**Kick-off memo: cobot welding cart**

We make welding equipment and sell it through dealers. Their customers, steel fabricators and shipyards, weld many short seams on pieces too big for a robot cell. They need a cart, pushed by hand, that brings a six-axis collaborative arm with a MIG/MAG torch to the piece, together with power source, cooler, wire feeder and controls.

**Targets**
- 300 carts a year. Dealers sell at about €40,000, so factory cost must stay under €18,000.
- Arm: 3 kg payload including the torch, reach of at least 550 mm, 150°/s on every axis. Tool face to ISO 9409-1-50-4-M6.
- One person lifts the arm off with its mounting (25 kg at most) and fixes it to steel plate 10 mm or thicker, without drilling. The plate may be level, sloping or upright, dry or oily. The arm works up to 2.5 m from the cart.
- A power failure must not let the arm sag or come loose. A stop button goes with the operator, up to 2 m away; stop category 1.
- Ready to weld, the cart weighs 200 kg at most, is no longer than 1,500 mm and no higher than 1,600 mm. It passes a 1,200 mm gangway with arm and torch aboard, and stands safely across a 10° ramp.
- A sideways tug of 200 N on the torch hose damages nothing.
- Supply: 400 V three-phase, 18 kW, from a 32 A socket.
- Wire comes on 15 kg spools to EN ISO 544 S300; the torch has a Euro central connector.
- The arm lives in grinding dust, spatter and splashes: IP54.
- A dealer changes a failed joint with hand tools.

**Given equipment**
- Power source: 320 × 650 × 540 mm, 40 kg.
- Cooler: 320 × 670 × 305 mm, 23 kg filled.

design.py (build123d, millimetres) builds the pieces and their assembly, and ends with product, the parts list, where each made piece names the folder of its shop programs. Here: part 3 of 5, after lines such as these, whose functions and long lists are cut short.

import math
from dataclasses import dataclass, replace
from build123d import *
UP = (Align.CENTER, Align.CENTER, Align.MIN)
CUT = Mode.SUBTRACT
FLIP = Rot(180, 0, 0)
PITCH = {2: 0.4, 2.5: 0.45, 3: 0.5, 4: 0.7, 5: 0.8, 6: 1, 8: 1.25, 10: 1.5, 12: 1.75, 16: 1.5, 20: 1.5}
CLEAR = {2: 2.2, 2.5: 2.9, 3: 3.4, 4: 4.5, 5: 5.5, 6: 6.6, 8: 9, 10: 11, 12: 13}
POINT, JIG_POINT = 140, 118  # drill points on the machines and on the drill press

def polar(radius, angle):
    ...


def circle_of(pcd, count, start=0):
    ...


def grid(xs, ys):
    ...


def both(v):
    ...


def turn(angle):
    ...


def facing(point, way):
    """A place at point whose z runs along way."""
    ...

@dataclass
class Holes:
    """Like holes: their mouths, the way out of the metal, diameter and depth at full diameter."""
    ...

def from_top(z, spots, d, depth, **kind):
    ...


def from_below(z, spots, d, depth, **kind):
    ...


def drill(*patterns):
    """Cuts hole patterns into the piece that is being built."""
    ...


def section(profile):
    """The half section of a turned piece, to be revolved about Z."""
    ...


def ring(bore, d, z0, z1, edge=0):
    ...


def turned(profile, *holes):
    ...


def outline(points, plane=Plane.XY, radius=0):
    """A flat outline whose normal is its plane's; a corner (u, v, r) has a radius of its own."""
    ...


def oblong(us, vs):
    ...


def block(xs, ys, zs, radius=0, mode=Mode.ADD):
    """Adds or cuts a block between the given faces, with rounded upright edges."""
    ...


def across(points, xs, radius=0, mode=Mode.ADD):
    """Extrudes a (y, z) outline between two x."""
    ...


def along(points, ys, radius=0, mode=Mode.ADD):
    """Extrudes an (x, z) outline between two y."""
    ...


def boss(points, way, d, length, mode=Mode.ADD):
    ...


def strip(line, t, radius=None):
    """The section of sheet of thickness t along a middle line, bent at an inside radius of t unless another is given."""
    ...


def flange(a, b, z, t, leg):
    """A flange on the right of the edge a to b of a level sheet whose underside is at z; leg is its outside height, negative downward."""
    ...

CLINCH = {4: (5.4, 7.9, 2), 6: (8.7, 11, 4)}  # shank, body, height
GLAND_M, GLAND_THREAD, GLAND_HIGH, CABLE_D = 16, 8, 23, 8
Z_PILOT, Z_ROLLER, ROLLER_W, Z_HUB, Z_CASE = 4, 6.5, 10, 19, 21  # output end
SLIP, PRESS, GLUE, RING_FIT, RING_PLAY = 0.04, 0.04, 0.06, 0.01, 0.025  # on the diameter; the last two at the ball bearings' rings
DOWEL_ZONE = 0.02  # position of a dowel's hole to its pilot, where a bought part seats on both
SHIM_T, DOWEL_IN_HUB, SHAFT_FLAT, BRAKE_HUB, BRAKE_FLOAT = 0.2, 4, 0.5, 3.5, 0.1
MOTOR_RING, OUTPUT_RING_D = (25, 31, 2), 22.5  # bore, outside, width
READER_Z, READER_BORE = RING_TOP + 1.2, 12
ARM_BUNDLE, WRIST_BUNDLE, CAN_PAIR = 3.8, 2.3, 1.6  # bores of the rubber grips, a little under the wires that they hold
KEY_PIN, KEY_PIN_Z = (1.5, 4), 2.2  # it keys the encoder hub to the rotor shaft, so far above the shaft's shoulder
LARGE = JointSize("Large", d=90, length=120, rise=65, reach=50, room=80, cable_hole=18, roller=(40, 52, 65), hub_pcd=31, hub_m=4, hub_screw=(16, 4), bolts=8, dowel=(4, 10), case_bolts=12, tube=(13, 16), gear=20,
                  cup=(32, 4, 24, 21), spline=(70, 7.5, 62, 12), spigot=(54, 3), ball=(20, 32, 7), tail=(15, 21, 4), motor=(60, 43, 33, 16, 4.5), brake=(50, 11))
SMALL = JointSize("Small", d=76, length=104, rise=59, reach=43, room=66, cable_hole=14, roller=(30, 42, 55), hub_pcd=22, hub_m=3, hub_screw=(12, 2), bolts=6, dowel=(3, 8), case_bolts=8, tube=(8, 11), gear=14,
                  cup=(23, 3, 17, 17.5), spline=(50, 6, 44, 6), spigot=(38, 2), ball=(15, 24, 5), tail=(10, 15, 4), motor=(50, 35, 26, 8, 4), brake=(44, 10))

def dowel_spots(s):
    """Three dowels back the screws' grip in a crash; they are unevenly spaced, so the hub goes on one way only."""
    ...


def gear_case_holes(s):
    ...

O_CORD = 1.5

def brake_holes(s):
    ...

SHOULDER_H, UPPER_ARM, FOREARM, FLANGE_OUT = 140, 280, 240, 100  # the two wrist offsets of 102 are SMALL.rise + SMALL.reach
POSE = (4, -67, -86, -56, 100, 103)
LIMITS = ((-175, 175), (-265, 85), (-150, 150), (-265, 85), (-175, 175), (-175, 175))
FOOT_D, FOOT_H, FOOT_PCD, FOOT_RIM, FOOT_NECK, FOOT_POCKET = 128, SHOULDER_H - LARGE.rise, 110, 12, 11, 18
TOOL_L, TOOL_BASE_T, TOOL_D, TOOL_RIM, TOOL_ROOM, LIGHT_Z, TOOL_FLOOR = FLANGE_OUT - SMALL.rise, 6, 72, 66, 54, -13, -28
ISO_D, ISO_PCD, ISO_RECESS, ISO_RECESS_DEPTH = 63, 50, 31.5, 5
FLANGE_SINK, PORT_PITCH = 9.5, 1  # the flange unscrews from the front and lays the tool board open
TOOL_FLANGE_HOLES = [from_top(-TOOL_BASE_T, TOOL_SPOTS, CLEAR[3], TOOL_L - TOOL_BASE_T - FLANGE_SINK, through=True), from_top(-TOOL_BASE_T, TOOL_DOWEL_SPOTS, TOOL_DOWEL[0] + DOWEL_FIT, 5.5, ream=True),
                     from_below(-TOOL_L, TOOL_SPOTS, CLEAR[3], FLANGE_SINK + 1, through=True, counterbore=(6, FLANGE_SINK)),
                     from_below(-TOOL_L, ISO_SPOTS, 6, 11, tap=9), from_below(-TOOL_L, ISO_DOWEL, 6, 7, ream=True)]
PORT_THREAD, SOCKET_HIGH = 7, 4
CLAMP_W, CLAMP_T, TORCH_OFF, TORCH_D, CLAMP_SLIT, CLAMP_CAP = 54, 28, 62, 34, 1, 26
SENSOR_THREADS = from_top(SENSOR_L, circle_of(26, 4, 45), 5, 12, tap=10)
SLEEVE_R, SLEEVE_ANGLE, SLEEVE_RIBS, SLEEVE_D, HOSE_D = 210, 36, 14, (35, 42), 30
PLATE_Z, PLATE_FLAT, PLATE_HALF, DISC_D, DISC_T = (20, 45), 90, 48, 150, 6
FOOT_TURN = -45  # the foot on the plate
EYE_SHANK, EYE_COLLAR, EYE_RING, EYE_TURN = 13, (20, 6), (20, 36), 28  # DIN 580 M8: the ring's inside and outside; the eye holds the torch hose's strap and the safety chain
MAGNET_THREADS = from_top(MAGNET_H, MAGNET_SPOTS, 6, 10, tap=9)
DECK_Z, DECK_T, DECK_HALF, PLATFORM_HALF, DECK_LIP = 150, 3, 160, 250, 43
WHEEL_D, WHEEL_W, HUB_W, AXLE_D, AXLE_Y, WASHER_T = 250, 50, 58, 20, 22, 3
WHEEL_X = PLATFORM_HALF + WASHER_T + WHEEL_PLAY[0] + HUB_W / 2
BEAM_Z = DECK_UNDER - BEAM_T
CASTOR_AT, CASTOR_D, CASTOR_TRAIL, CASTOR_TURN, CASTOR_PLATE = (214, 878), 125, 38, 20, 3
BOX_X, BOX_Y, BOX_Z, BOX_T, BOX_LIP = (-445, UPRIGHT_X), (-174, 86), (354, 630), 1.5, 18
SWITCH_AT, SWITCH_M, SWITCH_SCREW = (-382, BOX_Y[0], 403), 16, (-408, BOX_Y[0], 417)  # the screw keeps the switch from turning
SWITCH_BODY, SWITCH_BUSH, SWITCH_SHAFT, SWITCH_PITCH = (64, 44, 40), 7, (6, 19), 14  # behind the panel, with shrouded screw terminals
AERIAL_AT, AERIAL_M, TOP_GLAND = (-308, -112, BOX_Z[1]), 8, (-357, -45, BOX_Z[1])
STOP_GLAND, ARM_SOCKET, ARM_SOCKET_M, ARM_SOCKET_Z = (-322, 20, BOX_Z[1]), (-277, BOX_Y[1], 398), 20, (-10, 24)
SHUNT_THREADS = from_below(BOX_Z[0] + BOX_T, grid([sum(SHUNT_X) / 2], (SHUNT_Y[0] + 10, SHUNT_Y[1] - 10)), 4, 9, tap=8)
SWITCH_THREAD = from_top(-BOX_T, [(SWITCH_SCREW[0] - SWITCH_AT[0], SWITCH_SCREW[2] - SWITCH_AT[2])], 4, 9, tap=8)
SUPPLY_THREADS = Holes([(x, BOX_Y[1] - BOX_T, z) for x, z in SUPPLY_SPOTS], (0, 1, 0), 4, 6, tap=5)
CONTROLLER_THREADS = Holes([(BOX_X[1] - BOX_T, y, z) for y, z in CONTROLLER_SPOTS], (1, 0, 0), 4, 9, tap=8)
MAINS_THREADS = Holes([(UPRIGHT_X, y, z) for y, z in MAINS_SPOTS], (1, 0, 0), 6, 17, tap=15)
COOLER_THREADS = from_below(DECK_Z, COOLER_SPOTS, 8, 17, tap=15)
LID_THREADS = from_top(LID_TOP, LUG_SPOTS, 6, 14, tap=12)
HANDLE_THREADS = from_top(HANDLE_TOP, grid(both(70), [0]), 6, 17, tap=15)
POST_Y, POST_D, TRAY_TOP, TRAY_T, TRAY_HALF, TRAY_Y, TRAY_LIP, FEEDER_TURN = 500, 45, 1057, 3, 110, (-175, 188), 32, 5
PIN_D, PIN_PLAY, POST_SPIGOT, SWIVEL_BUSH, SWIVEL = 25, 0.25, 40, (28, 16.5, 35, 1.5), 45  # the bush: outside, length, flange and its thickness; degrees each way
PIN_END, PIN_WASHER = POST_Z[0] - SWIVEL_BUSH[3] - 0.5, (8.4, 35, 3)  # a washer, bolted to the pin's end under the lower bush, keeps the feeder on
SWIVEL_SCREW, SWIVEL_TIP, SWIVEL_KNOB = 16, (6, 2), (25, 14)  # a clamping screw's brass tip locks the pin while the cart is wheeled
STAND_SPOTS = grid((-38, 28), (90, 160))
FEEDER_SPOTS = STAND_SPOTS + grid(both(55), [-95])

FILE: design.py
def make_tray():
    t, z = TRAY_T, TRAY_TOP - TRAY_T
    xs, ys = both(TRAY_HALF - 2 * t), (TRAY_Y[0] + 2 * t, TRAY_Y[1] - 2 * t)
    corners = oblong(xs, ys)
    with BuildPart() as tray:
        block(xs, ys, (z, TRAY_TOP))
        for a, b in zip(corners, corners[1:] + corners[:1]):
            relief = (Vector(b) - Vector(a)).normalized() * t
            flange(tuple(Vector(a) + relief)[:2], tuple(Vector(b) - relief)[:2], z, t, -TRAY_LIP)
        drill(from_top(TRAY_TOP, FEEDER_SPOTS, CLINCH[6][0], t, through=True), from_top(TRAY_TOP, [(0, 0)], POST_SPIGOT + 14, t, through=True))  # room for the pin's weld
    return tray.part


# ---------------------------------------------------------------- wire feeder: x = y = 0 on the post, z from the floor
FRAME_D, FRAME_WALL, FRAME_R, FRAME_HALF, FRAME_Y, FRAME_KNEE, SLANT, SLANT_L = 22, 2, 40, 95, (-255, 182), 1235, 35, 285
FRAME_Z = TRAY_TOP + FRAME_D / 2
CHASSIS_T, CHASSIS_HALF, STAND_T, STAND_R, STAND_X = 2, FRAME_HALF - FRAME_D / 2, 6, 10, -80
EURO_HOLE, EURO_D, EURO_FLANGE = (48, FRAME_Y[0] - CHASSIS_T / 2, 1158), 42, (62, 3)
EURO_AT = (EURO_HOLE[0], EURO_HOLE[1] - EURO_FLANGE[1], EURO_HOLE[2])
EURO_SPOTS, EURO_COLLAR = grid(both(25), both(25)), (50, 14)  # the insulating flange's collar lines the panel's hole and runs on behind it
PANEL_BACK = FRAME_Y[0] + CHASSIS_T / 2
EURO_HOLES = Holes([(EURO_AT[0] + x, PANEL_BACK, EURO_AT[2] + z) for x, z in EURO_SPOTS], (0, 1, 0), CLINCH[4][0], CHASSIS_T, through=True)
# The wire drive is live. It stands on four insulators, and keeps 10 or more from all steel but inside that collar
DRIVE_FRONT, INSULATOR, INSULATOR_SPOTS, DRIVE_FOOT_T, INSULATOR_STUD = PANEL_BACK + 15, (20, 40), grid((6, 70), (-218, -126)), 6, 10
DRIVE_SOLE = TRAY_TOP + CHASSIS_T + INSULATOR[1]
INSULATOR_THREADS = [from_top(INSULATOR[1], [(0, 0)], 5, 11, tap=10), from_below(0, [(0, 0)], 5, 11, tap=10)]
CHASSIS_LIP, CHASSIS_LIP_Y = 14, (-204, FRAME_Y[1])  # the floor's edges are folded up against the frame's legs and welded along them
STRAP, STRAP_ANGLES, STRAPS_Y = (25, 2), (-20, 164.5), (-200, 135)  # width, thickness; a strap goes from that edge round the leg, and is welded to both
PANEL_CREASE, PANEL_LEAN = 1221, (5, 14)  # the front panel's top edge is creased back
PANEL_THREADS = Holes([(x, PANEL_BACK, 1209) for x in (-62, -18)], (0, -1, 0), 4, 9, tap=8)
SPOOL_AT = Plane((STAND_X + STAND_T, 278, 1270), x_dir=(0, 1, 0), z_dir=(1, 0, 0)).location  # z = 0 on the stand's face
COVER_D, COVER_SEAM, COVER_W, COVER_T, COVER_DRAFT = 324, 56, 140, 2.4, 3
SPOOL_D, SPOOL_BORE, SPOOL_Z, SPOOL_PIN = 300, 50.5, (16, 119), [(44.5, 0)]  # EN ISO 544 S300: bore 50.5 to 53, 100 to 103 wide, a hole of 10 for the drive pin


def on_slant(run, above=0):
    """(y, z) so far up the frame's slant from its knee."""
    c, s = polar(1, SLANT)
    return (FRAME_Y[0] + run * c - above * s, FRAME_KNEE + run * s + above * c)


FRAME_SIDE = [(FRAME_Y[1], FRAME_Z), (FRAME_Y[0], FRAME_Z), on_slant(0), on_slant(SLANT_L)]
FRAME_PATH = [(FRAME_HALF, y, z) for y, z in FRAME_SIDE] + [(-FRAME_HALF, y, z) for y, z in FRAME_SIDE[::-1]]


def make_frame_plug():
    bore, head, shank_l = FRAME_D - 2 * FRAME_WALL + 2 * PRESS, 3, 10
    return turned([(0, 0), (bore - 4, 0), (bore - 4, -shank_l), (bore, -shank_l, 0.8), (bore, 0), (FRAME_D, 0), (FRAME_D, head, 1), (0, head)])


def make_feeder_frame():
    with BuildPart() as frame:
        with BuildLine():
            FilletPolyline(*FRAME_PATH, radius=FRAME_R)
        with BuildSketch(Plane(FRAME_PATH[0], z_dir=(0, -1, 0))):
            Circle(FRAME_D / 2)
            Circle(FRAME_D / 2 - FRAME_WALL, mode=CUT)
        sweep()
    return frame.part


def make_feeder_chassis():
    t, z, half, (y0, y1) = CHASSIS_T, TRAY_TOP + CHASSIS_T / 2, CHASSIS_HALF - 0.1, CHASSIS_LIP_Y
    x = half - 2 * t
    with BuildPart() as chassis:
        across(strip([(y1, z), (FRAME_Y[0] + 24, z), (FRAME_Y[0], z + 24), (FRAME_Y[0], PANEL_CREASE), (FRAME_Y[0] + PANEL_LEAN[0], PANEL_CREASE + PANEL_LEAN[1])], t), both(half))
        for xs in ((x, half), (-half, -x)):
            block(xs, (y0 - t, y1), (TRAY_TOP, TRAY_TOP + t), mode=CUT)
        flange((x, y0), (x, y1), TRAY_TOP, t, CHASSIS_LIP)
        flange((-x, y1), (-x, y0), TRAY_TOP, t, CHASSIS_LIP)
        along([(4, 1240), (4, PANEL_CREASE - 6), (10, 1193, 6), (100, 1193), (100, 1240)], (FRAME_Y[0] - t, FRAME_Y[0] + PANEL_LEAN[0] + t), mode=CUT)
        boss([EURO_HOLE], (0, 1, 0), EURO_COLLAR[0] + 0.5, t, CUT)
        boss(PANEL_THREADS.mouths, (0, -1, 0), CLEAR[4], t, CUT)
        drill(EURO_HOLES, *[from_top(TRAY_TOP + t, spots, size, t, through=True) for spots, size in ((FEEDER_SPOTS, CLEAR[6]), (INSULATOR_SPOTS, 5), ([(0, 0)], POST_SPIGOT + 14))])
    return chassis.part


STRAP_R = (FRAME_D + STRAP[1]) / 2 + 0.1


def make_frame_strap():
    wide, t = STRAP
    with BuildPart() as strap:
        revolve(section(ring(2 * STRAP_R - t, 2 * STRAP_R + t, *both(wide / 2))).rotate(Axis.Z, STRAP_ANGLES[0]), Axis.Z, STRAP_ANGLES[1] - STRAP_ANGLES[0])
    return strap.part


CROSS_LIFT = 2


def make_cross_plate():
    y, z = on_slant(140, CROSS_LIFT)
    with BuildPart() as plate:
        across(strip([on_slant(200, CROSS_LIFT), (y, z), (y - 14, z - 24)], CHASSIS_T), both(CHASSIS_HALF - 0.1))
    return plate.part


SPINDLE_SPOTS, COVER_SPOTS = circle_of(36, 3, 90), [(40, 6), (-10, 40), (-70, -70)]
COVER_THREADS = Holes([tuple((SPOOL_AT * Pos(p)).position) for p in COVER_SPOTS], (1, 0, 0), 5, STAND_T, through=True, tap=STAND_T)


def stand_plate():
    t, z, (_, y, top) = STAND_T, TRAY_TOP + CHASSIS_T, SPOOL_AT.position
    with BuildPart() as stand:
        along(strip([(42, z + t / 2), (STAND_X + t / 2, z + t / 2), (STAND_X + t / 2, top + 60)], t, STAND_R), (0, 400))
        across([(72, z - 1), (178, z - 1), (178, z + 45, 20), (y + 62, top + 8, 30), (y - 14, top + 62, 30), (72, z + 45, 20)], both(100), mode=Mode.INTERSECT)
        drill(from_top(z + t, STAND_SPOTS, CLEAR[6], t, through=True))
        boss([(SPOOL_AT * Pos(p)).position for p in SPINDLE_SPOTS], (-1, 0, 0), CLEAR[6], t, CUT)
    return stand.part


def make_spool_stand():
    plate = stand_plate()
    with BuildPart() as stand:
        add(plate)
        drill(COVER_THREADS)
    return stand.part


# The spindle turns with the spool on a fixed steel shaft. A spring, set by a lock nut, nips it between a friction washer and the shaft's flange:
# 96 N give 1 N m, or 7 N on the wire, whatever the spool's width
SHAFT_D, SHAFT_FLANGE, SHAFT_M, SHAFT_STEP, SHAFT_KEY, SHAFT_TOP = 20, (50, 8), 16, 92, 8.5, COVER_W - COVER_T
SPINDLE_D, SPINDLE_M, SPINDLE_ROOM, SPINDLE_FLOOR, SPINDLE_TOP, SPOOL_PITCH = 50, 48, 36, 78, 135, 2
SHAFT_THREAD, SPINDLE_THREAD, KNOB_STUD = 40, 21, 20
LINING_T, BRAKE_WASHER_T, BRAKE_WASHER_D, DRIVE_PIN = 3, 3, 35, (8, 16)
BRAKE_SPRING = {"wire": 2.5, "outer": 28, "active_coils": 3, "free_length": 38, "fitted_length": 26}
Z_CLIP, CLIP_ROOT, CLIP_GROOVE, CLIP_T, CLIP_ROOM = 75, 19, 1.3, 1.2, 29  # DIN 471: a circlip keeps the spindle on when the brake is slackened
CLIP_FLOOR = Z_CLIP - 0.3
Z_BRAKE_SPRING = SPINDLE_FLOOR + LINING_T + BRAKE_WASHER_T
Z_NUT_WASHER = Z_BRAKE_SPRING + BRAKE_SPRING["fitted_length"]
SHAFT_PROFILE = [(0, 0), (SHAFT_FLANGE[0], 0, 0.5), (*SHAFT_FLANGE, 0.5), (SHAFT_D - 0.15, SHAFT_FLANGE[1]), (SHAFT_D - 0.15, SHAFT_STEP, 1), (SHAFT_M, SHAFT_STEP), (SHAFT_M, SHAFT_TOP, 1.2), (0, SHAFT_TOP)]
SHAFT_HOLES = [from_below(0, SPINDLE_SPOTS, 6, SHAFT_FLANGE[1], through=True, tap=SHAFT_FLANGE[1]), from_top(SHAFT_TOP, [(0, 0)], 8, 24, tap=21, point=JIG_POINT)]
SPINDLE_PROFILE = [(SHAFT_D, SHAFT_FLANGE[1], 1), (110, SHAFT_FLANGE[1], 0.5), (110, SPOOL_Z[0], 0.5), (SPINDLE_D, SPOOL_Z[0]), (SPINDLE_D, 102), (SPINDLE_M, 109), (SPINDLE_M, SPINDLE_TOP, 2),
                   (SPINDLE_ROOM, SPINDLE_TOP, 0.5), (SPINDLE_ROOM, SPINDLE_FLOOR), (CLIP_ROOM, SPINDLE_FLOOR), (CLIP_ROOM, CLIP_FLOOR), (SHAFT_D, CLIP_FLOOR)]
DRIVE_PIN_IN, DRIVE_PIN_VENT = 6, 3  # the pin is pressed down to a vented floor, which takes the push of a spool whose hole misses it
SPINDLE_HOLES = [from_top(SPOOL_Z[0], SPOOL_PIN, DRIVE_PIN[0] - 0.1, DRIVE_PIN_IN - 0.5, point=JIG_POINT),
                 from_below(SHAFT_FLANGE[1], SPOOL_PIN, DRIVE_PIN_VENT, SPOOL_Z[0] - SHAFT_FLANGE[1] - DRIVE_PIN_IN, through=True)]

def make_spool_shaft():
    with BuildPart() as shaft:
        revolve(section(SHAFT_PROFILE), Axis.Z)
        revolve(section(ring(CLIP_ROOT, SHAFT_D, Z_CLIP, Z_CLIP + CLIP_GROOVE)), Axis.Z, mode=CUT)
        block((SHAFT_KEY, SHAFT_D), both(SHAFT_D), (SPINDLE_FLOOR, SHAFT_STEP), mode=CUT)  # the flat keeps the brake washer from turning
        drill(*SHAFT_HOLES)
    return shaft.part


def make_spindle():
    return turned(SPINDLE_PROFILE, *SPINDLE_HOLES)


COLLAR_D, COLLAR_T, COLLAR_GRIP = 70, 15, (14, 78, 6)  # a hand nut; its finger grips: diameter, circle, count


def collar_profile(bore=SPINDLE_M):
    return [(bore, SPOOL_Z[1]), (COLLAR_D, SPOOL_Z[1], 0.5), (COLLAR_D, SPOOL_Z[1] + COLLAR_T, 0.5), (bore, SPOOL_Z[1] + COLLAR_T)]


def make_spool_collar():
    with BuildPart() as collar:
        revolve(section(collar_profile()), Axis.Z)
        boss([(x, y, SPOOL_Z[1]) for x, y in circle_of(*COLLAR_GRIP[1:])], (0, 0, 1), COLLAR_GRIP[0], COLLAR_T, CUT)
    return collar.part


def make_circlip():
    with BuildPart() as clip:
        with BuildSketch(Plane.XY.offset(Z_CLIP)):
            with Locations((-0.4, 0)):
                Circle(CLIP_ROOT / 2 + 2.2)
            with PolarLocations(CLIP_ROOT / 2 + 2, 2, -13, 52):
                Circle(2.1)
                Circle(1, mode=CUT)
            Circle(CLIP_ROOT / 2, mode=CUT)
            Rectangle(CLIP_ROOM, 1.4, align=(Align.MIN, Align.CENTER), mode=CUT)
        extrude(amount=CLIP_T)
    return clip.part


def make_friction_washer():
    return turned(ring(SHAFT_D + 0.5, BRAKE_WASHER_D, SPINDLE_FLOOR, SPINDLE_FLOOR + LINING_T))


def make_brake_washer():
    with BuildPart() as washer:
        revolve(section(ring(SHAFT_D + 0.3, BRAKE_WASHER_D, 0, BRAKE_WASHER_T)), Axis.Z)
        block((SHAFT_KEY + 0.2, SHAFT_D / 2 + 1), both(7), (0, BRAKE_WASHER_T))
    return washer.part


def make_brake_spring():
    d = BRAKE_SPRING["outer"]
    return turned(ring(d - 2 * BRAKE_SPRING["wire"], d, 0, BRAKE_SPRING["fitted_length"]))


def make_spool_knob():
    with BuildPart() as knob:
        revolve(section([(0, COVER_W - KNOB_STUD), (8, COVER_W - KNOB_STUD, 0.6), (8, COVER_W), (100, COVER_W), (100, COVER_W + 7, 2), (0, COVER_W + 7)]), Axis.Z)
        boss([(x, y, COVER_W + 3) for x, y in circle_of(66, 6)], (0, 0, 1), 16, 4, CUT)  # finger holds
    return knob.part


def make_wire_spool():
    z0, z1 = SPOOL_Z
    return turned([(SPOOL_BORE, z0), (SPOOL_D, z0), (SPOOL_D, z0 + 5), (SPOOL_D - 16, z0 + 5), (SPOOL_D - 16, z1 - 5), (SPOOL_D, z1 - 5), (SPOOL_D, z1), (SPOOL_BORE, z1)], from_below(z0, SPOOL_PIN, 10, 12))


COVER_RINGS, COVER_STEP, COVER_EDGE, COVER_TRIM = (262, 216, 160), 1.5, 12, 0.3
COVER_LAP, COVER_SHRINK = 10, 3.4  # the outer half goes over the inner one, and nose and ridge key it
COVER_SCATTER = 0.1  # the back, which stretches least, is this much thicker
NOSE_TOP, NOSE_STEP, RIDGE = -64, 13.5, (60, 20, 50)  # the nose stands back from the drum's face; the ridge on top: width, height, length


def cover_body(depth, inset, nose, rings=(), shrink=0, blends=(2, 4.4)):
    """A cover half as a solid, less inset all round: z = 0 at its rim, its nose for the wire toward (nose, -1)."""
    less = inset + shrink
    r, high = COVER_D / 2 - less, depth - inset - COVER_STEP * len(rings)
    plans = ((Face(Wire.make_circle(r)), high, COVER_EDGE), (outline(oblong((nose * 10, nose * r), (2 - r, NOSE_TOP - less)), radius=16 - less), high - NOSE_STEP, 5))
    wide, tall, length = RIDGE
    slope = math.tan(math.radians(COVER_DRAFT))
    with BuildPart() as body:
        for plan, top, edge in plans:
            with BuildPart():
                extrude(plan, top, dir=(0, 0, 1))
                draft(faces().filter_by(Plane.XY, reverse=True), Plane.XY, COVER_DRAFT)
                fillet(faces().sort_by(Axis.Z)[-1].edges(), edge - inset)
        fillet([e for e in body.edges(Select.NEW) if e.center().Z > 1], blends[inset > 0])  # where the nose meets the drum: outside, inside
        loft([outline(oblong(both(wide / 2 - less - z * slope), (r - 30, r + up - z * slope)), Plane.XY.offset(z), 9 - less) for z, up in ((0, tall), (COVER_LAP - inset / 3, tall), (length - inset / 3, -4))], ruled=True)
        for k, d in enumerate(rings):
            with Locations((0, 0, high + k * COVER_STEP)):
                Cone(d / 2 - inset / 4, d / 2 - inset / 4 - 2 * COVER_STEP, COVER_STEP, align=UP)
    return body.part


OUTER_COVER, INNER_COVER = dict(depth=COVER_W - COVER_SEAM, nose=-1, rings=COVER_RINGS, blends=(3, 4.2)), dict(depth=COVER_SEAM + COVER_LAP, nose=1, shrink=COVER_SHRINK)
WIRE_OUT, WIRE_SLOT = (-COVER_D / 2, EURO_AT[2] - SPOOL_AT.position.Z, 50), 18  # the slot is open to the rim: the cover comes off with the wire threaded
OUTER_COVER_HOLES = [from_top(OUTER_COVER["depth"], [(0, 0)], CLEAR[8], 4, through=True)]
INNER_COVER_HOLES = [from_top(INNER_COVER["depth"], [(-x, y) for x, y in COVER_SPOTS], CLEAR[5], 4, through=True), from_top(INNER_COVER["depth"], [(0, 0)], SHAFT_FLANGE[0] + 0.5, 4, through=True)]


def cover_half(shape, holes, slot=False):
    skin, room = cover_body(inset=0, **shape), cover_body(inset=COVER_T, **shape)
    with BuildPart() as cover:
        add(skin)
        add(room, mode=CUT)
        split(bisect_by=Plane.XY.offset(COVER_TRIM), keep=Keep.TOP)
        drill(*holes)
        if slot:
            with BuildSketch(Plane.YZ.offset(WIRE_OUT[0])):
                SlotCenterPoint((WIRE_OUT[1], 0), WIRE_OUT[1:], WIRE_SLOT)
            extrude(amount=8, mode=CUT)
    return cover.part


def make_outer_cover():
    return cover_half(OUTER_COVER, OUTER_COVER_HOLES, slot=True)


def make_inner_cover():
    return cover_half(INNER_COVER, INNER_COVER_HOLES)


DRIVE_END, EURO_THREAD = -105, 14
DRIVE_SOCKETS = [(-15, -132, 1135), (40, DRIVE_END - 2, 1120), (25, DRIVE_END + 10, 1178), (-55, -132, 1135)]  # control lead, weld lead, gas, panel lead
DRIVE_HOLES = from_top(DRIVE_SOLE + DRIVE_FOOT_T, INSULATOR_SPOTS, CLEAR[5], DRIVE_FOOT_T, through=True)
PANEL_LEAD = (-55, -150, 1225)


def make_wire_drive():
    x, y, z = EURO_AT
    with BuildPart() as drive:
        across([(DRIVE_FRONT, DRIVE_SOLE), (DRIVE_END - 12, DRIVE_SOLE), (DRIVE_END - 12, 1140), (DRIVE_END, 1150), (DRIVE_END, 1190), (DRIVE_FRONT, 1190)], (16, 62))
        for (x0, v), (x1, _) in zip(INSULATOR_SPOTS, INSULATOR_SPOTS[2:]):  # feet
            block((x0 - 7, x1 + 7), (v - 7, v + 7), (DRIVE_SOLE, DRIVE_SOLE + DRIVE_FOOT_T), 5)
        boss([(16, -175, 1135)], (-1, 0, 0), 70, 92)  # motor
        boss([(x, DRIVE_FRONT, z)], (0, -1, 0), EURO_D, DRIVE_FRONT - y)
        boss([(x, y, z)], (0, -1, 0), 33, EURO_THREAD)  # European central connector
        rolls = [(62, v, z + w) for v in (-197, -150) for w in both(16)]
        boss(rolls, (1, 0, 0), 30, 10)
        boss(rolls + [(62, -173.5, 1122)], (1, 0, 0), 13, 16)
        boss([(62, -173.5, 1122)], (1, 0, 0), 36, 6)  # driving gear
        block((30, 64), (-232, -122), (1190, 1200), 3)  # pressure arms
        boss([(55, v, 1200) for v in (-222, -132)], (0, 0, 1), 22, 34)  # pressure knobs
        boss([(x, DRIVE_END, z)], (0, 1, 0), 9, 22)  # inlet guide
        for socket, d in zip(DRIVE_SOCKETS, (21, 24, 12, 12)):
            boss([socket], (0, -1, 0), d, 14)
        drill(DRIVE_HOLES)
    return drive.part


def make_socket_flange():
    wide, t = EURO_FLANGE
    with BuildPart() as socket_flange:
        block(both(wide / 2), both(wide / 2), (-t, 0), 6)
        revolve(section([(0, -t - EURO_COLLAR[1]), (EURO_COLLAR[0], -t - EURO_COLLAR[1], 1), (EURO_COLLAR[0], -t), (0, -t)]), Axis.Z)
        drill(from_top(0, [(0, 0)], EURO_D + 0.6, t + EURO_COLLAR[1], through=True), from_top(0, EURO_SPOTS, CLEAR[4], t, through=True))
    return socket_flange.part


def make_feeder_panel():
    way = (0, *polar(1, SLANT + 90))
    with BuildPart() as panel:
        across([(PANEL_BACK, 1204), (-150, 1204), (-150, 1275), on_slant(110, -6), (PANEL_BACK + PANEL_LEAN[0], PANEL_CREASE + PANEL_LEAN[1] - 1), (PANEL_BACK, PANEL_CREASE - 1)], (-80, 12))
        boss([(x, *on_slant(72, -8)) for x in (-58, -12)], way, 22, 20)  # current and voltage
        boss([(-35, *on_slant(96, -8))], way, 12, 9)  # inching
        for d, length in ((14, 3), (5, 14)):  # gas test switch
            boss([(12, -207, 1222)], (1, 0, 0), d, length)
        drill(PANEL_THREADS)
    return panel.part


PLUG_L, GUARD_R, GUARD_ANGLE, GUARD_TURNS = 180, 190, 42, 14
PLUG_AT = Plane(EURO_AT, x_dir=(0, 0, -1), z_dir=(0, -1, 0)).location  # x points down
COOLANT_TAILS = [(32, 0, z) for z in (93, 77)]


def guard_place(angle):
    return Pos(GUARD_R, 0, PLUG_L) * Rot(0, angle, 0) * Pos(-GUARD_R, 0, 0)


def make_torch_plug():
    with BuildPart() as plug:
        revolve(section([(33, 0), (54, 0, 2), (54, 30, 2), (46, 30), (48, 90), (42, 130), (40, PLUG_L), (0, PLUG_L), (0, EURO_THREAD + 1), (33, EURO_THREAD + 1)]), Axis.Z)
        boss([(0, 0, 85)], (1, 0, 0), 28, 32)  # the coolant hoses leave here
        revolve(section(ring(40.5, 44, 130, 131.5)), Axis.Z, mode=CUT)  # the guard's holder screws on here
        for d, length in ((16, 25), (9, 27.5)):  # the screw that holds the shell on the connector
            boss([(0, 0, 100)], (0, 1, 0), d, length)
        block(both(0.6), (26.2, 28), (95, 105), mode=CUT)
    return plug.part


def make_hose_guard():  # a coil of spring wire, drawn as a ribbed tube
    steps = 2 * GUARD_TURNS
    with BuildPart() as guard:
        add(Solid.make_loft([Wire.make_circle(20 if k % 2 else 17, Plane(guard_place(GUARD_ANGLE * k / steps))) for k in range(steps + 1)], ruled=True))
        revolve(Face(Wire.make_circle(HOSE_D / 2 + 0.5, Plane(guard_place(-1)))), Axis((GUARD_R, 0, PLUG_L), (0, 1, 0)), GUARD_ANGLE + 2, mode=CUT)
    return guard.part


# ---------------------------------------------------------------- where things stand
BASE = Pos(36, 50, DECK_Z) * turn(-55)
SOLE = BASE * Pos(0, 0, PLATE_Z[1] + DISC_T) * turn(FOOT_TURN)
FOOT = SOLE * Pos(0, 0, FOOT_H)
J1 = FOOT * turn(POSE[0])
J2 = J1 * LARGE.branch * turn(270 + POSE[1])
J3 = J2 * Pos(UPPER_ARM, 0, 0) * turn(180)
ELBOW = J3 * turn(180 + POSE[2])
J4 = ELBOW * Pos(FOREARM, 0, SMALL.rise - LARGE.reach) * Rot(0, 180, 0)
J5 = J4 * turn(90 - POSE[3]) * SMALL.branch.inverse()
J6 = J5 * turn(180 - POSE[4]) * SMALL.branch.inverse()
TOOL_END = J6 * turn(90 - POSE[5])  # at 0 the torch is opposite J5, so that its hose never has to pass J5's housing
TOOL = TOOL_END * Pos(0, 0, -TOOL_L) * FLIP
TORCH = TOOL * Pos(0, -TORCH_OFF, 0)
POST = Pos(0, POST_Y, 0)
FEEDER = POST * turn(FEEDER_TURN)
HOUSINGS = [J1, J2, J3, J4, J5, J6]
OUTPUTS = [FOOT, J1 * LARGE.branch, ELBOW, J5 * SMALL.branch, J6 * SMALL.branch, TOOL_END]  # what each joint's hub is screwed to
SIZES = [LARGE] * 3 + [SMALL] * 3
WOUND = [(angle - sum(ends) / 2) * (1 if place is J3 else -1) for place, angle, ends in zip(HOUSINGS, POSE, LIMITS)]  # each output's turn from the middle of its range
BUSHES = [place * turn(angle) for place, angle in zip(HOUSINGS, WOUND)]  # their bores face the grommet's at mid-range
PLUGS = [J2 * LARGE.branch, J3 * LARGE.branch, J4 * SMALL.branch]
WHEELS = [facing((side * WHEEL_X, AXLE_Y, WHEEL_D / 2), (side, 0, 0)) for side in both(1)]
CASTORS = [Pos(side * CASTOR_AT[0], CASTOR_AT[1], BEAM_Z) for side in both(1)]


def each(piece, *places):
    """Copies of a piece at every product of the given lists of places, the first list running slowest."""
    spots = [Location()]
    for some in places:
        spots = [a * b for a in spots for b in (some if isinstance(some, list) else [some])]
    return [spot * piece for spot in spots]


def at(z, spots):
    return [Pos(x, y, z) for x, y in spots]


def dowel_places(s):
    return at(Z_PILOT + DOWEL_IN_HUB - s.dowel[1], dowel_spots(s))


def housed(s, make, *places):
    """A copy in each joint of that size, turning with its housing."""
    return each(make(s) if callable(make) else make, [j for j, size in zip(HOUSINGS, SIZES) if size is s], *places)


def driven(s, make, *places):
    """The same, turning with its output."""
    return each(make(s) if callable(make) else make, [j for j, size in zip(OUTPUTS, SIZES) if size is s], *places)


# ---------------------------------------------------------------- parts list, bodies, joins and order
def made(name, material, finish, **more):
    return {name: {"folder": name.lower().replace(" ", "_"), "material": material, "finish": finish, **more}}


def bought(name, article, material, finish, grams, **more):
    return {name: {"bought": article, "material": material, "finish": finish, "grams": grams, **more}}


def standard(article, *names, **more):
    return {name: {"bought": article, **more} for name in names}


def thread(male, d, start, end, pitch=None):
    return [{"male": male, "d": d, "pitch": pitch or PITCH[d], "from": list(start), "to": list(end)}]


def located(*patterns):
    """A piece's close tolerances: the size and position of these holes."""
    return {"features": [{"at": list(Vector(m) - Vector(h.out)), "d": h.d, "size": "H7", "position": DOWEL_ZONE} for h in patterns for m in h.mouths]}


def copies(name, count, lot=0):
    """The names of count copies: the first lot of them, the second, and so on."""
    return [f"{name}-{lot * count + k + 1}" for k in range(count)]


def spot(place, *point):
    return [round(v, 3) for v in (place * Pos(*point or (0, 0, 0))).position]


def way(place, *direction):
    return [round(v, 6) for v in (place * Pos(*direction or (0, 0, 1))).position - place.position]


def put(names, origin=None, travel=0):
    step = {"put": [names] if isinstance(names, str) else names}
    return step | {"from": list(origin), "travel": travel} if origin else step


def led(names, *path):
    return put(names) | {"path": [list(move) for move in path]}


def group(name, *steps):
    return {"group": name, "steps": list(steps)}


ALU, CAST, STEEL, STRONG, SHEET = "aluminium 6061-T6", "aluminium A356", "mild steel S235", "structural steel S355", "steel DC01"
WHITE, BLACK, RED, GREY = "#e8e8e4 paint", "#1c1c1e paint", "#b5262b paint", "#c4c6c8 paint"
ABOVE, BELOW, RIGHT, LEFT, FORE, AFT = (0, 0, 1), (0, 0, -1), (1, 0, 0), (-1, 0, 0), (0, 1, 0), (0, -1, 0)
RATIO = 100


def brake_pieces(name, s, torque):
    brake, k = f"spring-applied brake {torque} N m, 48 V, hollow, bore {s.ball[0]}, {s.brake[0]} x {s.brake[1]}", s is SMALL
    return bought(f"{name} brake body", brake, STEEL, "zinc steel", (105, 75)[k], threads=brake_holes(s)[1].threads()) | bought(f"{name} brake disc", brake, "steel hub and disc with linings", "black", (11, 8)[k])


def joint_pieces(s):
    n, k = s.name, s is SMALL
    gear = f"strain wave reducer, high-torque hollow cup component set {s.gear}, {RATIO} to 1, {(52, 10)[k]} N m"
    tail = "thin-section ball bearing {} ZZ, {} x {} x {}".format((6702, 6700)[k], *s.tail)
    roller = f"cross-roller bearing RB{s.roller[0]}{ROLLER_W}, preloaded, {s.roller[0]} x {s.roller[2]} x {ROLLER_W}"
    motor = f"frameless torque motor {s.motor[0]} x {s.motor[3]}, bore {s.motor[2]}, {(0.8, 0.25)[k]} N m, 48 V"
    return (made(f"{n} housing", CAST, WHITE) | made(f"{n} gear case", ALU, "aluminium") | made(f"{n} output hub", ("alloy steel 42CrMo4", "steel C45")[k], "blackened steel") | made(f"{n} output tube", "stainless steel 420", "stainless steel")
            | made(f"{n} end shield", ALU, "aluminium") | made(f"{n} stator cup", ALU, "aluminium") | made(f"{n} rotor shaft", "alloy steel 42CrMo4", "bright steel")
            | made(f"{n} wear sleeve", "stainless steel 420", "stainless steel") | made(f"{n} encoder hub", "steel C45", "blackened steel") | made(f"{n} cap", ALU, WHITE) | made(f"{n} cap ring", ALU, "#d8452a paint")
            | bought(f"{n} oil seal", f"rotary shaft seal {s.sleeve_d} x {s.seal_d} x 5, NBR", "rubber NBR", "black rubber", (7, 5)[k])
            | bought(f"{n} tube seal", f"rotary shaft seal {s.tube[1]} x {s.ball[0]} x 3, NBR", "rubber NBR", "black rubber", (1, 0.6)[k])
            | bought(f"{n} output bearing outer ring", roller, "bearing steel", "bright steel", (80, 66)[k]) | bought(f"{n} output bearing inner ring", roller, "bearing steel", "bright steel", (70, 54)[k])
            | bought(f"{n} flexspline", gear, "alloy steel", "grey steel", (48, 22)[k]) | bought(f"{n} circular spline", gear, "ductile iron", "grey steel", (104, 44)[k])
            | bought(f"{n} wave generator", gear, "bearing steel", "bright steel", (84, 32)[k])
            | bought(f"{n} motor stator", motor, "laminated silicon steel and copper", "copper", (196, 85)[k]) | bought(f"{n} motor rotor", motor, "steel ring with neodymium magnets", "nickel", (70, 28)[k])
            | brake_pieces(n, s, (1, 0.3)[k]) | made(f"{n} output flange", ALU, "aluminium")
            | bought(f"{n} bearing shim", f"precision shim ring {s.roller[1] + 4} x {s.roller[2] - 0.4}, picked from 0.1 to 0.3", "spring steel", "bright steel", (1.3, 1.1)[k])
            | bought(f"{n} motor encoder ring", "magnetic encoder ring {1}, bore {0}, incremental".format(*MOTOR_RING), STEEL, "black", 4)
            | bought(f"{n} output encoder ring", f"magnetic encoder ring {OUTPUT_RING_D}, bore {s.tail[0]}, absolute 19 bit", STEEL, "black", (3, 4)[k])
            | bought(f"{n} encoder bearing inner ring", tail, "bearing steel", "bright steel", (1.2, 0.7)[k]) | bought(f"{n} encoder bearing outer ring", tail, "bearing steel", "bright steel", (2.2, 1.2)[k])
            | bought(f"{n} grommet", f"slit rubber grommet for a {READER_BORE} mm hole, bores {(ARM_BUNDLE, WRIST_BUNDLE)[k]} and {CAN_PAIR}, 1 mm panel", "rubber EPDM", "black rubber", 0.6)
            | bought(f"{n} cable bush", f"slit rubber cable insert {s.cable_hole}, bores {(ARM_BUNDLE, WRIST_BUNDLE)[k]} and {CAN_PAIR}", "rubber EPDM", "black rubber", (1.9, 1.3)[k])
            | bought(f"{n} wave spring", f"wave spring washer for a {s.ball[1]} bore, 3 free, {(50, 35)[k]} N", "spring steel", "bright steel", (0.48, 0.24)[k], flexible=True)
            | bought(f"{n} friction shim", f"diamond-coated friction shim for a size {s.gear} flexspline, {SHIM_T} thick", "spring steel", "nickel", (0.8, 0.4)[k])
            | standard(f"ISO2338 {s.dowel[0]}x{s.dowel[1]}", f"{n} hub dowel", f"{n} case dowel", f"{n} socket dowel") | standard("ISO4762 M3x10", f"{n} flexspline screw")
            | standard(f"BEARING {(6804, 6802)[k]}", f"{n} rotor bearing inner ring", f"{n} rotor bearing outer ring")
            | bought(f"{n} O-ring", f"O-ring {s.bore - 4} x {O_CORD} NBR", "rubber NBR", "black rubber", 0.5))


WHEEL, CASTOR = "solid wheel 250 x 50, bore 20, roller bearing, rubber, 200 kg", "swivel castor with brake, top plate 100 x 85, 125 x 32 grey rubber, 143 high, 100 kg"
COOLER, INVERTER = "torch water cooler 1.5 kW, 6.5 l, with pump, fan and flow switch", "MIG/MAG inverter 500 A, 400 V three-phase, with robot interface and gas regulator"
MAINS_BOX, BUTTON_BOX, WELD_TORCH = "distribution box 400 V 32 A with RCD, a 32 A and a 6 A breaker, two 40 A contactors with 24 V coils and mirror contacts", "hand-held robot button box with emergency stop, 2 NC", "water-cooled robot MIG torch 500 A, 22 degree neck"
TORCH_PLUG = "Euro central torch plug with bend guard"
ORIGIN = (0, 0, 0)
# Screws in the arm are of class 12.9; the case screws, whose heads bear on the casting, are tightened to 1.3 N m (2.5 kN). The foundry delivers the castings in T6.
# The large hub and plug screws are tightened to 4 N m (5.8 kN). The large hub's lip carries all eight, so its bar comes quenched and tempered, at about 30 HRC.
# Fixed screws go in with a medium thread-locking compound, which also seals through threads. It cracks ABS and PC, so the cover, front, mains box and switch screws have a dry nylon patch instead.
PIECES = (
    made("Deck", STEEL, BLACK) | made("Rail", STEEL, BLACK) | made("Rail cap", STEEL, BLACK) | made("Keeper plate", STEEL, BLACK)
    | made("Castor beam", STEEL, BLACK) | made("Axle", STEEL, BLACK) | made("Upright", STEEL, BLACK) | made("Upright shoe", STEEL, BLACK)
    | made("Rack", STEEL, BLACK) | made("Hose hook", STRONG, BLACK) | made("Post", STEEL, BLACK) | made("Post plate", STEEL, BLACK) | made("Swivel pin", STRONG, BLACK) | made("Tray", STEEL, BLACK)
    | made("Feeder frame", STEEL, RED) | made("Feeder chassis", STEEL, RED) | made("Cross plate", STEEL, RED) | made("Spool stand", STRONG, RED) | made("Frame strap", STEEL, RED) | made("Stop pin", STRONG, BLACK)
    | made("Inner spool cover", "ABS", "#1c1c20 plastic") | made("Outer spool cover", "ABS", "#1c1c20 plastic")
    | made("Spindle", "acetal (POM)", "black plastic", threads=thread(True, SPINDLE_M, (0, 0, SPINDLE_TOP), (0, 0, SPINDLE_TOP - SPINDLE_THREAD), SPOOL_PITCH))
    | made("Spool collar", "acetal (POM)", "black plastic", threads=thread(False, SPINDLE_M, (0, 0, SPOOL_Z[1]), (0, 0, SPOOL_Z[1] + COLLAR_T), SPOOL_PITCH))
    | made("Spool shaft", STEEL, "zinc steel") | made("Brake washer", STEEL, "zinc steel") | made("Brake spring", "spring steel", "bright steel")
    | made("Clamp rest", "acetal (POM)", "black plastic") | made("Box lug", STEEL, "zinc steel")
    | made("Box shell", SHEET, GREY) | made("Box roof", SHEET, GREY) | made("Box floor", SHEET, GREY) | made("Box door", SHEET, GREY) | made("Lead holder", STEEL, BLACK)
    | made("Magnet bracket", ALU, "#9c1f2a paint") | made("Base plate", ALU, BLACK) | made("Riser disc", ALU, BLACK) | made("Foot", ALU, WHITE)
    | made("Shoulder housing", CAST, WHITE) | made("Wrist housing", CAST, WHITE) | brake_pieces("Base", LARGE, 0.5)
    | joint_pieces(LARGE) | joint_pieces(SMALL) | made("Blue cap ring", ALU, "#2c5a9c paint", folder="small_cap_ring") | made("Drive board", "FR4", "green") | made("Wrist board", "FR4", "green") | made("Tool board", "FR4", "green")
    | made("Large tube plug", ALU, "aluminium") | made("Small tube plug", ALU, "aluminium") | made("Upper arm tube", ALU, WHITE) | made("Forearm tube", ALU, WHITE) | made("Elbow", CAST, WHITE)
    | made("Band", "rubber EPDM", "#7d8085 rubber") | made("Tool base", ALU, "aluminium") | made("Tool flange", ALU, "aluminium") | made("Light ring", "acrylic", "#d6e8dc plastic")
    | made("Torch clamp", ALU, "aluminium") | made("Clamp cap", ALU, "aluminium")
    | bought("Wheel centre", WHEEL, "PP", "#202022 plastic", 600) | bought("Tyre", WHEEL, "rubber", "black rubber", 1400)
    | bought("Castor plate", CASTOR, "zinc steel", "zinc steel", 280) | bought("Castor fork", CASTOR, "zinc steel", "zinc steel", 330) | bought("Castor wheel", CASTOR, "PP", "#9a9a9c plastic", 300)
    | bought("Cooler", COOLER, STEEL, "#222222 paint", 21000, threads=COOLER_THREADS.threads()) | bought("Cooler lid", COOLER, STEEL, RED, 2000, threads=LID_THREADS.threads())
    | bought("Inverter", INVERTER, STEEL, "#222222 paint", 36000) | bought("Inverter roof", INVERTER, STEEL, RED, 2200) | bought("Inverter bezel", INVERTER, "ABS", "#b5262b plastic", 600)
    | bought("Inverter handle", INVERTER, "PA6-GF30", "black plastic", 250, threads=HANDLE_THREADS.threads()) | bought("Gas regulator", INVERTER, "brass", "#5c4630 paint", 700)
    | bought("Work clamp", "welding return spring clamp 500 A", "zinc steel", "zinc steel", 550) | bought("Circlip", "circlip DIN 471 20 x 1.2", "spring steel", "blackened steel", 1.3, flexible=True)
    | bought("Friction washer", "moulded friction lining ring 20.5 x 35 x 3", "bakelite", "#4a4238 plastic", 3)
    | bought("Wire spool", "welding wire 1.2 mm on spool S300, 15 kg", STEEL, "copper", 15600)
    | bought("Spool knob", "spool hub knob 100 with M8 stud", "PA6-GF30", "#e9e6cf plastic", 80, threads=thread(True, 8, (0, 0, COVER_W), (0, 0, COVER_W - KNOB_STUD)))
    | bought("Swivel bush", "flanged plain bush 25 x 28 x 16.5, flange 35, plastic", "PA6", "dark grey plastic", 4) | bought("Socket flange", "insulating flange with collar for a Euro central socket", "PA6-GF30 V0", "black plastic", 20)
    | bought("Insulator", "stand-off insulator 20 x 40, two M5 inserts, 1000 V", "PA6-GF30 V0", "black plastic", 24, threads=[t for h in INSULATOR_THREADS for t in h.threads()])
    | bought("Swivel screw", "clamping screw M8 x 16 with brass tip, knob 25 round a steel head for a 6 mm Allen key", STEEL, "black plastic", 14, threads=thread(True, 8, (0, 0, SWIVEL_SCREW), (0, 0, SWIVEL_TIP[1])))
    | bought("Stop buffer", "rubber buffer sleeve 15.5 x 36 x 30, 70 Shore A", "rubber NR", "black rubber", 29) | bought("Keeper washer", "large washer {} x {} x {}".format(*PIN_WASHER), STEEL, "zinc steel", 21)
    | bought("Wire drive", "four-roll wire drive 24 V 80 W with insulated motor, gas valve and Euro central socket", "aluminium A380", "#a5a7aa paint", 3200, threads=thread(True, 33, EURO_AT, Vector(EURO_AT) - Vector(0, EURO_THREAD, 0), 2))
    | bought("Feeder panel", "feeder remote panel with current and voltage knobs", "ABS", "#2c2c2e plastic", 450, threads=PANEL_THREADS.threads())
    | bought("Torch plug", TORCH_PLUG, "PA6", "black plastic", 350, threads=thread(False, 33, ORIGIN, (0, 0, EURO_THREAD + 1), 2)) | bought("Hose guard", TORCH_PLUG, "spring steel", "blackened steel", 120)
    | bought("Power switch", "two-pole rotary mains switch 250 V 10 A, 16 mm, screw terminals", "PC", "dark grey plastic", 90, threads=thread(True, SWITCH_M, (0, 0, -BOX_T), (0, 0, SWITCH_BUSH)) + SWITCH_THREAD.threads())
    | bought("Switch nut", "panel nut M16 x 1.5, steel", STEEL, "zinc steel", 4, threads=thread(False, SWITCH_M, ORIGIN, (0, 0, 4))) | bought("Switch knob", "push-on knob 34 for a 6 mm flatted shaft", "PC", "#8f1a22 plastic", 10)
    | bought("Arm socket", "circular connector M23, 6 pins, panel, screened, 20 A", "brass", "nickel", 60, threads=thread(True, ARM_SOCKET_M, ORIGIN, (0, 0, ARM_SOCKET_Z[0])))
    | bought("Socket nut", "toothed EMC lock nut M20 x 1.5", "brass", "nickel", 6, threads=thread(False, ARM_SOCKET_M, ORIGIN, (0, 0, 4)))
    | bought("Shunt regulator", "shunt regulator 53 V with braking resistor, 50 W, 700 W for 1 s", "aluminium", "aluminium", 220, threads=SHUNT_THREADS.threads())
    | bought("Gland", "black nylon cable gland M16, tightened on 8 mm", "PA6", "black plastic", 7, threads=thread(True, GLAND_M, ORIGIN, (0, 0, -GLAND_THREAD)))
    | bought("Lock nut", "lock nut M16 x 1.5, nylon", "PA6", "black plastic", 1.5, threads=thread(False, GLAND_M, ORIGIN, (0, 0, 5)))
    | bought("Frame plug", "ribbed plug for round tube 22 x 2", "LDPE", "black plastic", 2)
    | bought("Tie mount", "self-adhesive cable tie mount 25 x 25", "PA6", "black plastic", 1.3)
    | bought("Aerial", "2.4 GHz rod aerial with M8 stud", "ABS", "black plastic", 25, threads=thread(True, AERIAL_M, ORIGIN, (0, 0, -8)))
    | bought("Power supply", "enclosed power supply 48 V 600 W, 12.5 A, 25 A for 5 s, fused", "aluminium", "aluminium", 950, threads=SUPPLY_THREADS.threads())
    | bought("Controller", "robot controller 48 V DC with off-delayed safety relays for stop category 1 and two instant safe outputs, 245 x 180 x 44.5", "aluminium", "dark grey paint", 2100, threads=CONTROLLER_THREADS.threads())
    | bought("Mains box", MAINS_BOX, "PC", "#cfd0d2 plastic", 1600, threads=MAINS_THREADS.threads()) | bought("Mains lid", MAINS_BOX, "PC", "#c8cacd plastic", 300)
    | bought("Button box", BUTTON_BOX, "ABS", "#c8cacd plastic", 250) | bought("Stop button", BUTTON_BOX, "ABS", "#d8352c plastic", 20)
    | bought("Magnet", "switchable permanent magnet 60 x 48 x 30, 180 kg", STEEL, "nickel", 600, threads=MAGNET_THREADS.threads())
    | bought("Eye bolt", "eye bolt DIN 580 M8", STEEL, "zinc steel", 60, threads=thread(True, 8, ORIGIN, (0, 0, -EYE_SHANK)))
    | bought("Encoder reader", "dual-track magnetic encoder reading board 44 with posts, 3.3 V, SPI", "FR4", "#1d4f8c plastic", 6)
    | bought("Drag button", "metal push button M8, 24 V 0.1 A", "stainless steel 304", "stainless steel", 4, threads=thread(True, 8, ORIGIN, (0, 0, -PORT_THREAD), PORT_PITCH))
    | bought("Tool socket", "circular connector M8, 8 pins, panel, 30 V 1.5 A", "brass", "nickel", 4, threads=thread(True, 8, ORIGIN, (0, 0, -PORT_THREAD), PORT_PITCH))
    | bought("Shock sensor", "torch shock sensor for ISO 9409-1-50-4-M6, slip-fit dowel hole", "aluminium", "#d9d9d6 paint", 480, threads=SENSOR_THREADS.threads())
    | bought("Torch handle", WELD_TORCH, "PA6-GF30", "#232325 plastic", 520) | bought("Torch neck", WELD_TORCH, "brass", "#b79a62 paint", 330) | bought("Gas nozzle", WELD_TORCH, "copper", "copper", 55)
    | bought("Contact tip", WELD_TORCH, "copper", "copper", 16) | bought("Hose sleeve", WELD_TORCH, "rubber EPDM", "black rubber", 80)
    | bought("End washer", "large washer 8.4 x 30 x 2", STEEL, "zinc steel", 10) | standard("ISO7089 M20", "Axle washer") | standard("ISO4035 M8", "Aerial nut") | standard("STUD M4x12", "Earth stud") | standard("ISO4032 M4", "Earth nut")
    | standard("ISO7380 M8x16", "Axle screw", "Castor screw") | standard("ISO4032 M8", "Castor nut", "Shoe nut") | standard("ISO4017 M8x25", "Shoe bolt") | standard("ISO4017 M8x16", "Cooler bolt", "Keeper bolt")
    | standard(f"STUD M5x{INSULATOR_STUD}", "Insulator stud") | standard("ISO7089 M16", "Nut washer") | standard("ISO7040 M16", "Brake nut")
    | standard("ISO4017 M10x25", "Rest bolt") | bought("Rest washer", "large washer ISO7093 M10, 30 x 2.5", STEEL, "zinc steel", 12) | standard("ISO7040 M10", "Rest nut")
    | standard("ISO7380 M6x10", "Feeder screw", "Box screw", "Lug screw") | standard("ISO7380 M6x16", "Stand screw", "Inverter screw", "Rack screw", "Mains box screw") | standard("ISO7380 M6x12", "Spindle screw", "Magnet screw") | standard("ISO7380 M5x8", "Cover screw")
    | standard("ISO7380 M4x8", "Door screw", "Holder screw", "Controller screw", "Switch screw", "Shunt screw", "Roof screw", "Socket screw") | standard("ISO7380 M4x5", "Supply screw") | standard("ISO7380 M4x10", "Front screw", finish=RED)
    | standard("CLINCH M6", "Tray nut", "Box nut") | standard("CLINCH M4", "Door nut", "Holder nut", "Roof nut", "Flange nut")
    | standard("ISO4762 M5x16", "Bracket screw") | standard("ISO4762 M6x25", "Foot screw") | standard("ISO4762 M6x16", "Sensor screw") | standard("ISO4762 M5x12", "Clamp screw", "Drive screw") | standard("ISO4762 M4x25", "Pinch screw")
    | standard("ISO4762 M3x10", "Large case screw", "Small case screw") | standard("ISO4762 M3x12", "Small hub screw") | standard("ISO4762 M4x16", "Large hub screw", "Large plug screw")
    | standard("ISO4762 M3x16", "Large spline screw", "Small spline screw", "Small plug screw") | standard("ISO4762 M2.5x12", "Large cup screw", "Small cup screw", "Brake screw")
    | standard("ISO4762 M2.5x16", "Board screw") | standard("ISO4762 M2x6", "Cap screw") | standard("ISO4762 M2.5x6", "Tool board screw") | standard("ISO4762 M3x30", "Flange screw") | standard("ISO10642 M4x10", "Tube screw")
    | standard("ISO2338 5x20", "Foot dowel") | standard("ISO2338 6x12", "Flange dowel") | standard("ISO2338 3x16", "Spline dowel") | standard("ISO2338 3x8", "Tool dowel") | standard("ISO2338 4x10", "Clamp dowel")
    | bought("Hanger stud", "self-clinching keyhole stud, head 8, for a 5.4 hole", STEEL, "zinc steel", 1.4) | standard("ISO2338 8x16", "Drive pin")
    | standard("ISO10642 M4x10", "Joint screw", finish=WHITE) | bought("Key pin", "slotted spring pin ISO 8752 {} x {}".format(*KEY_PIN), "spring steel", "bright steel", 0.035)
    | bought("Tube pin", "slotted spring pin ISO 8752 3 x 12, heavy duty", "spring steel", "bright steel", 0.4)
    | bought("Forearm cable bush", f"slit rubber cable insert {SMALL.cable_hole}, bores {ARM_BUNDLE} and {CAN_PAIR}", "rubber EPDM", "black rubber", 1.3))
TOLERANCES = {f"{s.name} gear case": located(gear_case_holes(s)[-1]) for s in (LARGE, SMALL)}

TOLERANCES["Tool flange"] = located(from_below(-TOOL_L, [(0, 0)], ISO_RECESS, ISO_RECESS_DEPTH), TOOL_FLANGE_HOLES[-1])  # as ISO 9409-1 asks

LINKS = ["cart", "shoulder", "upper arm", "forearm", "wrist 1", "wrist 2", "tool"]
TORCH_PARTS = ["Torch handle-1", "Torch neck-1", "Gas nozzle-1", "Contact tip-1", "Hose sleeve-1"]
BODIES = {link: [] for link in LINKS}
PLUG_SCREWS, PLUG_DOWELS = zip(*[(copies(f"{s.name} plug screw", s.bolts, lot), copies(f"{s.name} hub dowel", 3, 3 + lot)) for s, lot in ((LARGE, 0), (LARGE, 1), (SMALL, 0))])
SHELLS = ["Shoulder housing-1", *copies("Large housing", 2), "Small housing-1", *copies("Wrist housing", 2)]
PLUG_BUSHES = ["Large cable bush-4", "Large cable bush-5", "Forearm cable bush-1"]
BODIES["upper arm"] += [*copies("Large tube plug", 2), *PLUG_SCREWS[0], *PLUG_SCREWS[1], *PLUG_DOWELS[0], *PLUG_DOWELS[1], "Upper arm tube-1", *copies("Tube screw", 6), *copies("Tube pin", 2), *PLUG_BUSHES[:2], "Band-1"]
BODIES["forearm"] += ["Elbow-1", "Forearm tube-1", *copies("Tube screw", 6, 1), "Small tube plug-1", *PLUG_SCREWS[2], *PLUG_DOWELS[2], *copies("Tube pin", 2, 1), PLUG_BUSHES[2]]
BODIES["tool"] += ["Tool board-1", *copies("Tool board screw", 2), "Light ring-1", "Tool flange-1", *copies("Flange screw", 4), "Drag button-1", "Tool socket-1", "Flange dowel-1", "Shock sensor-1",
                   "Tool dowel-1", *copies("Clamp dowel", 2), *copies("Sensor screw", 4), "Torch clamp-1", *copies("Clamp screw", 4), "Clamp cap-1", *copies("Pinch screw", 4), *TORCH_PARTS]
JOINS = [
    *[[a, b, "weld"] for rail in copies("Rail", 2) for a, b in ((rail, "Deck-1"), ("Axle-1", rail))], ["Castor beam-1", "Deck-1", "weld"], ["Upright-1", "Upright shoe-1", "weld"],  # MAG stitch welds
    *[[cap, f"Rail-{k // 2 + 1}", "weld"] for k, cap in enumerate(copies("Rail cap", 4))], *[[cap, "Castor beam-1", "weld"] for cap in ("Rail cap-2", "Rail cap-4")],
    ["Keeper plate-1", "Deck-1", "weld"], ["Upright shoe-2", "Deck-1", "weld"], ["Post plate-1", "Tray-1", "weld"], ["Post plate-2", "Rack-1", "weld"], ["Work clamp-1", "Clamp rest-1", "clamp"],
    ["Post-1", "Rack-1", "weld"], ["Post-1", "Post plate-2", "weld"], ["Swivel pin-1", "Post plate-1", "weld"], *[[bush, "Post-1", "press"] for bush in copies("Swivel bush", 2)], ["Drive pin-1", "Spindle-1", "press"], ["Circlip-1", "Spool shaft-1", "snap"], ["Friction washer-1", "Brake washer-1", "glue"],
    ["Switch knob-1", "Power switch-1", "press"], *[join for stud in copies("Hanger stud", 2) for join in ([stud, "Upright-1", "press"], ["Button box-1", stud, "rests"])],
    ["Hose hook-1", "Rack-1", "weld"], ["Feeder chassis-1", "Feeder frame-1", "weld"], ["Cross plate-1", "Feeder frame-1", "weld"],
    *[[strap, other, "weld"] for strap in copies("Frame strap", 4) for other in ("Feeder frame-1", "Feeder chassis-1")],
    *[[name, "Feeder chassis-1", "press"] for name in copies("Flange nut", 4) + copies("Insulator stud", 4)],
    ["Stop pin-1", "Post plate-1", "weld"], *[[pin, other, "weld"] for pin in copies("Stop pin", 3)[1:] for other in ("Rack-1", "Post plate-2")], ["Stop buffer-1", "Stop pin-1", "press"],
    *[[plug, "Feeder frame-1", "press"] for plug in copies("Frame plug", 2)],
    ["Box roof-1", "Box shell-1", "weld"], ["Box floor-1", "Box shell-1", "weld"],  # spot welds
    *[[nut, "Tray-1", "press"] for nut in copies("Tray nut", 6)], *[[nut, "Box shell-1", "press"] for nut in copies("Box nut", 6) + copies("Holder nut", 4)], ["Roof nut-1", "Box roof-1", "press"],
    *[[nut, ("Box floor-1", "Box roof-1")[k % 2], "press"] for k, nut in enumerate(copies("Door nut", 4))],
    *[[magnet, "Deck-1", "magnet"] for magnet in copies("Magnet", 3)],
    *[[stud, sheet, "press"] for stud, sheet in zip(copies("Earth stud", 4), ("Box floor-1", "Box floor-1", "Box door-1", "Upright-1"))],  # self-clinching studs, drawn without their flush heads
    *[[name, "Upright-1" if k < 3 else "Lead holder-1", "glue"] for k, name in enumerate(copies("Tie mount", 5))],
    ["Upper arm tube-1", "Large tube plug-1", "glue"], ["Forearm tube-1", "Small tube plug-1", "glue"], ["Light ring-1", "Tool flange-1", "glue"], ["Flange dowel-1", "Shock sensor-1", "glue"],
    ["Band-1", "Upper arm tube-1", "glue"], ["Tool dowel-1", "Tool base-1", "press"], *[[dowel, "Torch clamp-1", "press"] for dowel in copies("Clamp dowel", 2)],
    *[[pin, tube, "press"] for lot, tube in enumerate(("Upper arm tube-1", "Forearm tube-1")) for pin in copies("Tube pin", 2, lot)],
    *[[bush, housing, "press"] for bush, housing in zip(PLUG_BUSHES, SHELLS[1:4])],
    *[[dowel, "Base plate-1", "press"] for dowel in copies("Foot dowel", 2)], ["Torch handle-1", "Torch clamp-1", "clamp"], ["Torch handle-1", "Clamp cap-1", "clamp"]]
CAP_RINGS = [*copies("Large cap ring", 3), "Small cap ring-1", "Blue cap ring-1", "Small cap ring-2"]
MOUNTS = ["Foot-1", *copies("Large output flange", 2), *copies("Small output flange", 2), "Tool base-1"]
BRAKES = [[f"{name} brake {part}-{number}" for part in ("body", "disc")] for name, count in (("Base", 1), ("Large", 2), ("Small", 3)) for number in range(1, count + 1)]
BOARDS = [*copies("Drive board", 3), *copies("Wrist board", 3), "Tool board-1"]
# Rated and peak torque. J2 has all that its reducer bears, for 50 N m with the arm level and 3 kg at the flange; its motor gives 0.8 x 100 x 0.7 = 56.
# J1 has the same reducer and motor, and is rated alike for upright plate.
TORQUES = [(52, 82), (52, 107), (40, 82), *[(10, 28)] * 3]
JOINTS, COUPLES, DRIVES, BUILD, CLOSE = [], [], [], [], []
